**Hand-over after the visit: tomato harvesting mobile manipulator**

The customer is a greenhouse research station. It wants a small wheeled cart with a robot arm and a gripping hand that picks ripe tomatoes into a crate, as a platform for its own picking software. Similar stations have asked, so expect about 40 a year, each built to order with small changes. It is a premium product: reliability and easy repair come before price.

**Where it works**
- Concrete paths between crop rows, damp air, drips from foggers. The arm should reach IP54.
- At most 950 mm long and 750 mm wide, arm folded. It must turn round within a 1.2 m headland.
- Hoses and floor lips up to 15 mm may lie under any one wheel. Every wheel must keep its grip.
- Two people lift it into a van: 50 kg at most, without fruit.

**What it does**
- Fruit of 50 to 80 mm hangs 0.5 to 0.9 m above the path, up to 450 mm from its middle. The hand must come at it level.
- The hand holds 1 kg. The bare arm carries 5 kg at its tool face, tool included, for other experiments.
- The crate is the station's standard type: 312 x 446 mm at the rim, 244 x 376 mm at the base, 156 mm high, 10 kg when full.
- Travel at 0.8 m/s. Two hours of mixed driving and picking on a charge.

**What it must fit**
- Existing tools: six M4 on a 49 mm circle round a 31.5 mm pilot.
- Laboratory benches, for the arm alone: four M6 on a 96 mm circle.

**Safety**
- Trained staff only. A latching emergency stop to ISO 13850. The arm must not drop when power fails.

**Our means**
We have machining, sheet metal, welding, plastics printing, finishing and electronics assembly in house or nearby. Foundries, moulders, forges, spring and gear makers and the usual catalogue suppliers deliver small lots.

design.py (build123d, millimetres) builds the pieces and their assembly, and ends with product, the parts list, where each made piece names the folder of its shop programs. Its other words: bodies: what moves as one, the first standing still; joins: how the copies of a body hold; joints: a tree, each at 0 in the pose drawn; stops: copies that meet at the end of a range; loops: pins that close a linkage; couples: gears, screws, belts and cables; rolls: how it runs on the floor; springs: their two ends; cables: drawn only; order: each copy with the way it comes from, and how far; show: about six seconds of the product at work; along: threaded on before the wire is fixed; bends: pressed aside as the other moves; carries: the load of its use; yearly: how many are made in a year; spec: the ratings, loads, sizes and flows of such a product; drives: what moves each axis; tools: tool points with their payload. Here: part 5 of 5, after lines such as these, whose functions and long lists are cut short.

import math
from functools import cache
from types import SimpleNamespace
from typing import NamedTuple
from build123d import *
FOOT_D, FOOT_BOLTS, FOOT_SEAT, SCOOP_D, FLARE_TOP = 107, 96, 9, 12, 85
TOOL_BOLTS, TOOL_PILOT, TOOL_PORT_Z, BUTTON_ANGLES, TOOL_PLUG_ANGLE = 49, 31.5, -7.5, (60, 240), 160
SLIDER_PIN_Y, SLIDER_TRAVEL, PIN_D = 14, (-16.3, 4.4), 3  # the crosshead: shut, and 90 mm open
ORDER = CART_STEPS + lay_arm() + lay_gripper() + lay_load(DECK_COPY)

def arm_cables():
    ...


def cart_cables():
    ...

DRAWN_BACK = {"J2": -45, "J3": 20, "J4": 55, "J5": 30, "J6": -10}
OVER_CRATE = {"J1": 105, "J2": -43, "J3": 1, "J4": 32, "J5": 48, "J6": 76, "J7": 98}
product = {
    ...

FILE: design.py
    # Rails. The pack, 22.2 V, 60 A and 100 A for 10 s, has a plug in each pair, outside beside it; it is unplugged there and peeled off to be charged.
    #   logic, thin pair, 5 A fuse, through the power button: the computer, which feeds both cameras over USB, and the chassis board (3.3 V 0.5 A from its own converter).
    #   drives, thick pair of 4 mm2, 40 A rated and 85 A for a second, through the 50 A slow fuse and both poles of the contactor to the fuse block;
    #     from there 2 x 2.5 mm2 to each wheel driver (20 A fuse; 2 x 5.6 A, 2 x 14 A peak) and 2 x 4 mm2 to the converter (30 A fuse).
    #   arm, 24 V from the converter, which also returns the braking current to the pack, by two pins a pole to the controller board (3.3 V 1 A). That feeds
    #     antenna and pendant receiver, and the joints through a shunt and a 20 A fuse. Its chopper holds the rail under 28 V when the contactor is open.
    #     A large joint takes 10.5 A at its rated torque and top speed, and 21 A at its peak; the rated load would take 8.4 A at top speed, but the controller keeps it under 0.5 m/s. Not all joints can have that at once:
    #     the controller slows the path so that their sum stays under 15 A, or 25 A for a second. The converter gives 25 and 42 A, and limits its current without tripping.
    #   release, 24 V 0.8 A at most (the pins are pulled in turn), from the controller board (1.5 A fuse) out to the stop relays and back: all seven brake solenoids.
    # Logic and drives meet only at the pack: CAN to the wheel drivers and RS485 to the arm are isolated, and the arm's signal lead ends at contacts and an optocoupler.
    #   So no drive current passes a thin lead, and either pole of the contactor alone cuts the drives.
    # The stop button makes a stop of category 1. At once arm and wheels brake with their motors, from top speed in 0.15 s. After 0.2 to 0.4 s two relays, one behind
    #   each of its contacts, open the contactor's coil and the release rail: wheels and arm are cut, and every brake closes, whatever the arm feeds back.
    #   When the power fails, the pins catch their discs at any speed. A joint's board stops its bridges when release is lost or its rail is too high.
    # Each wheel's motor, brake and encoder: one lead to its driver, which the chassis board commands over CAN.
    # J1 to J7: a power lead (24 V, three cores a pole) and a signal lead (CAN and release) run from board to board, each through its own bore of the output shaft.
    #   Their bare ends are threaded through, glued in the outlet sleeve and soldered to the board; the far ends have keyed plugs. J7's board closes the bus with 120 ohms.
    #   A joint's board drives its stator (three 35 A half bridges; peak 21 A in the large joints, 12 A in the medium and 5.5 A in the small) and its brake solenoid,
    #   and reads two phase currents, the motor's code ring and the output's magnet.
    # Both teach buttons and the gripper's servo (24 V 0.4 A behind a 2 A fuse, RS485) hang on J7's board, whose leads are soldered to its tool pads, through the tool plug.
    # Except for the pack's and the contactor's, each cable that is drawn holds all its cores, feed and return, and its plugs at the units are left out
    "cables": arm_cables() + cart_cables(),
    "order": ORDER,
    "show": [{"move": {"grip": -1}, "seconds": 0.4},  # take the fruit
             {"move": {"J7": 90}, "seconds": 0.6},  # twist it off
             {"move": DRAWN_BACK, "seconds": 0.9},
             {"move": OVER_CRATE, "seconds": 1.4},
             {"move": {"J2": OVER_CRATE["J2"] + 12}, "seconds": 0.5},
             {"move": {"grip": SLIDER_TRAVEL[1]}, "seconds": 0.4},  # let it go
             {"move": {"J2": OVER_CRATE["J2"]}, "seconds": 0.4},
             {"move": {**DRAWN_BACK, "J1": 0, "J7": 0, "grip": SLIDER_TRAVEL[0], "roll": 400}, "seconds": 1.6},  # on to the next plant
             {"move": {**dict.fromkeys(OVER_CRATE, 0), "grip": 0}, "seconds": 1}],
    "spec": {"grams": 42200,
             "volts": 22.2, "watts": 220, "run_hours": 2,  # the mean of picking and driving, from 666 Wh, or 533 Wh when the pack has aged
             "mates": [["Tool flange-1", f"PCD {TOOL_BOLTS}"], ["Arm base-1", f"PCD {FOOT_BOLTS}"]]},
}
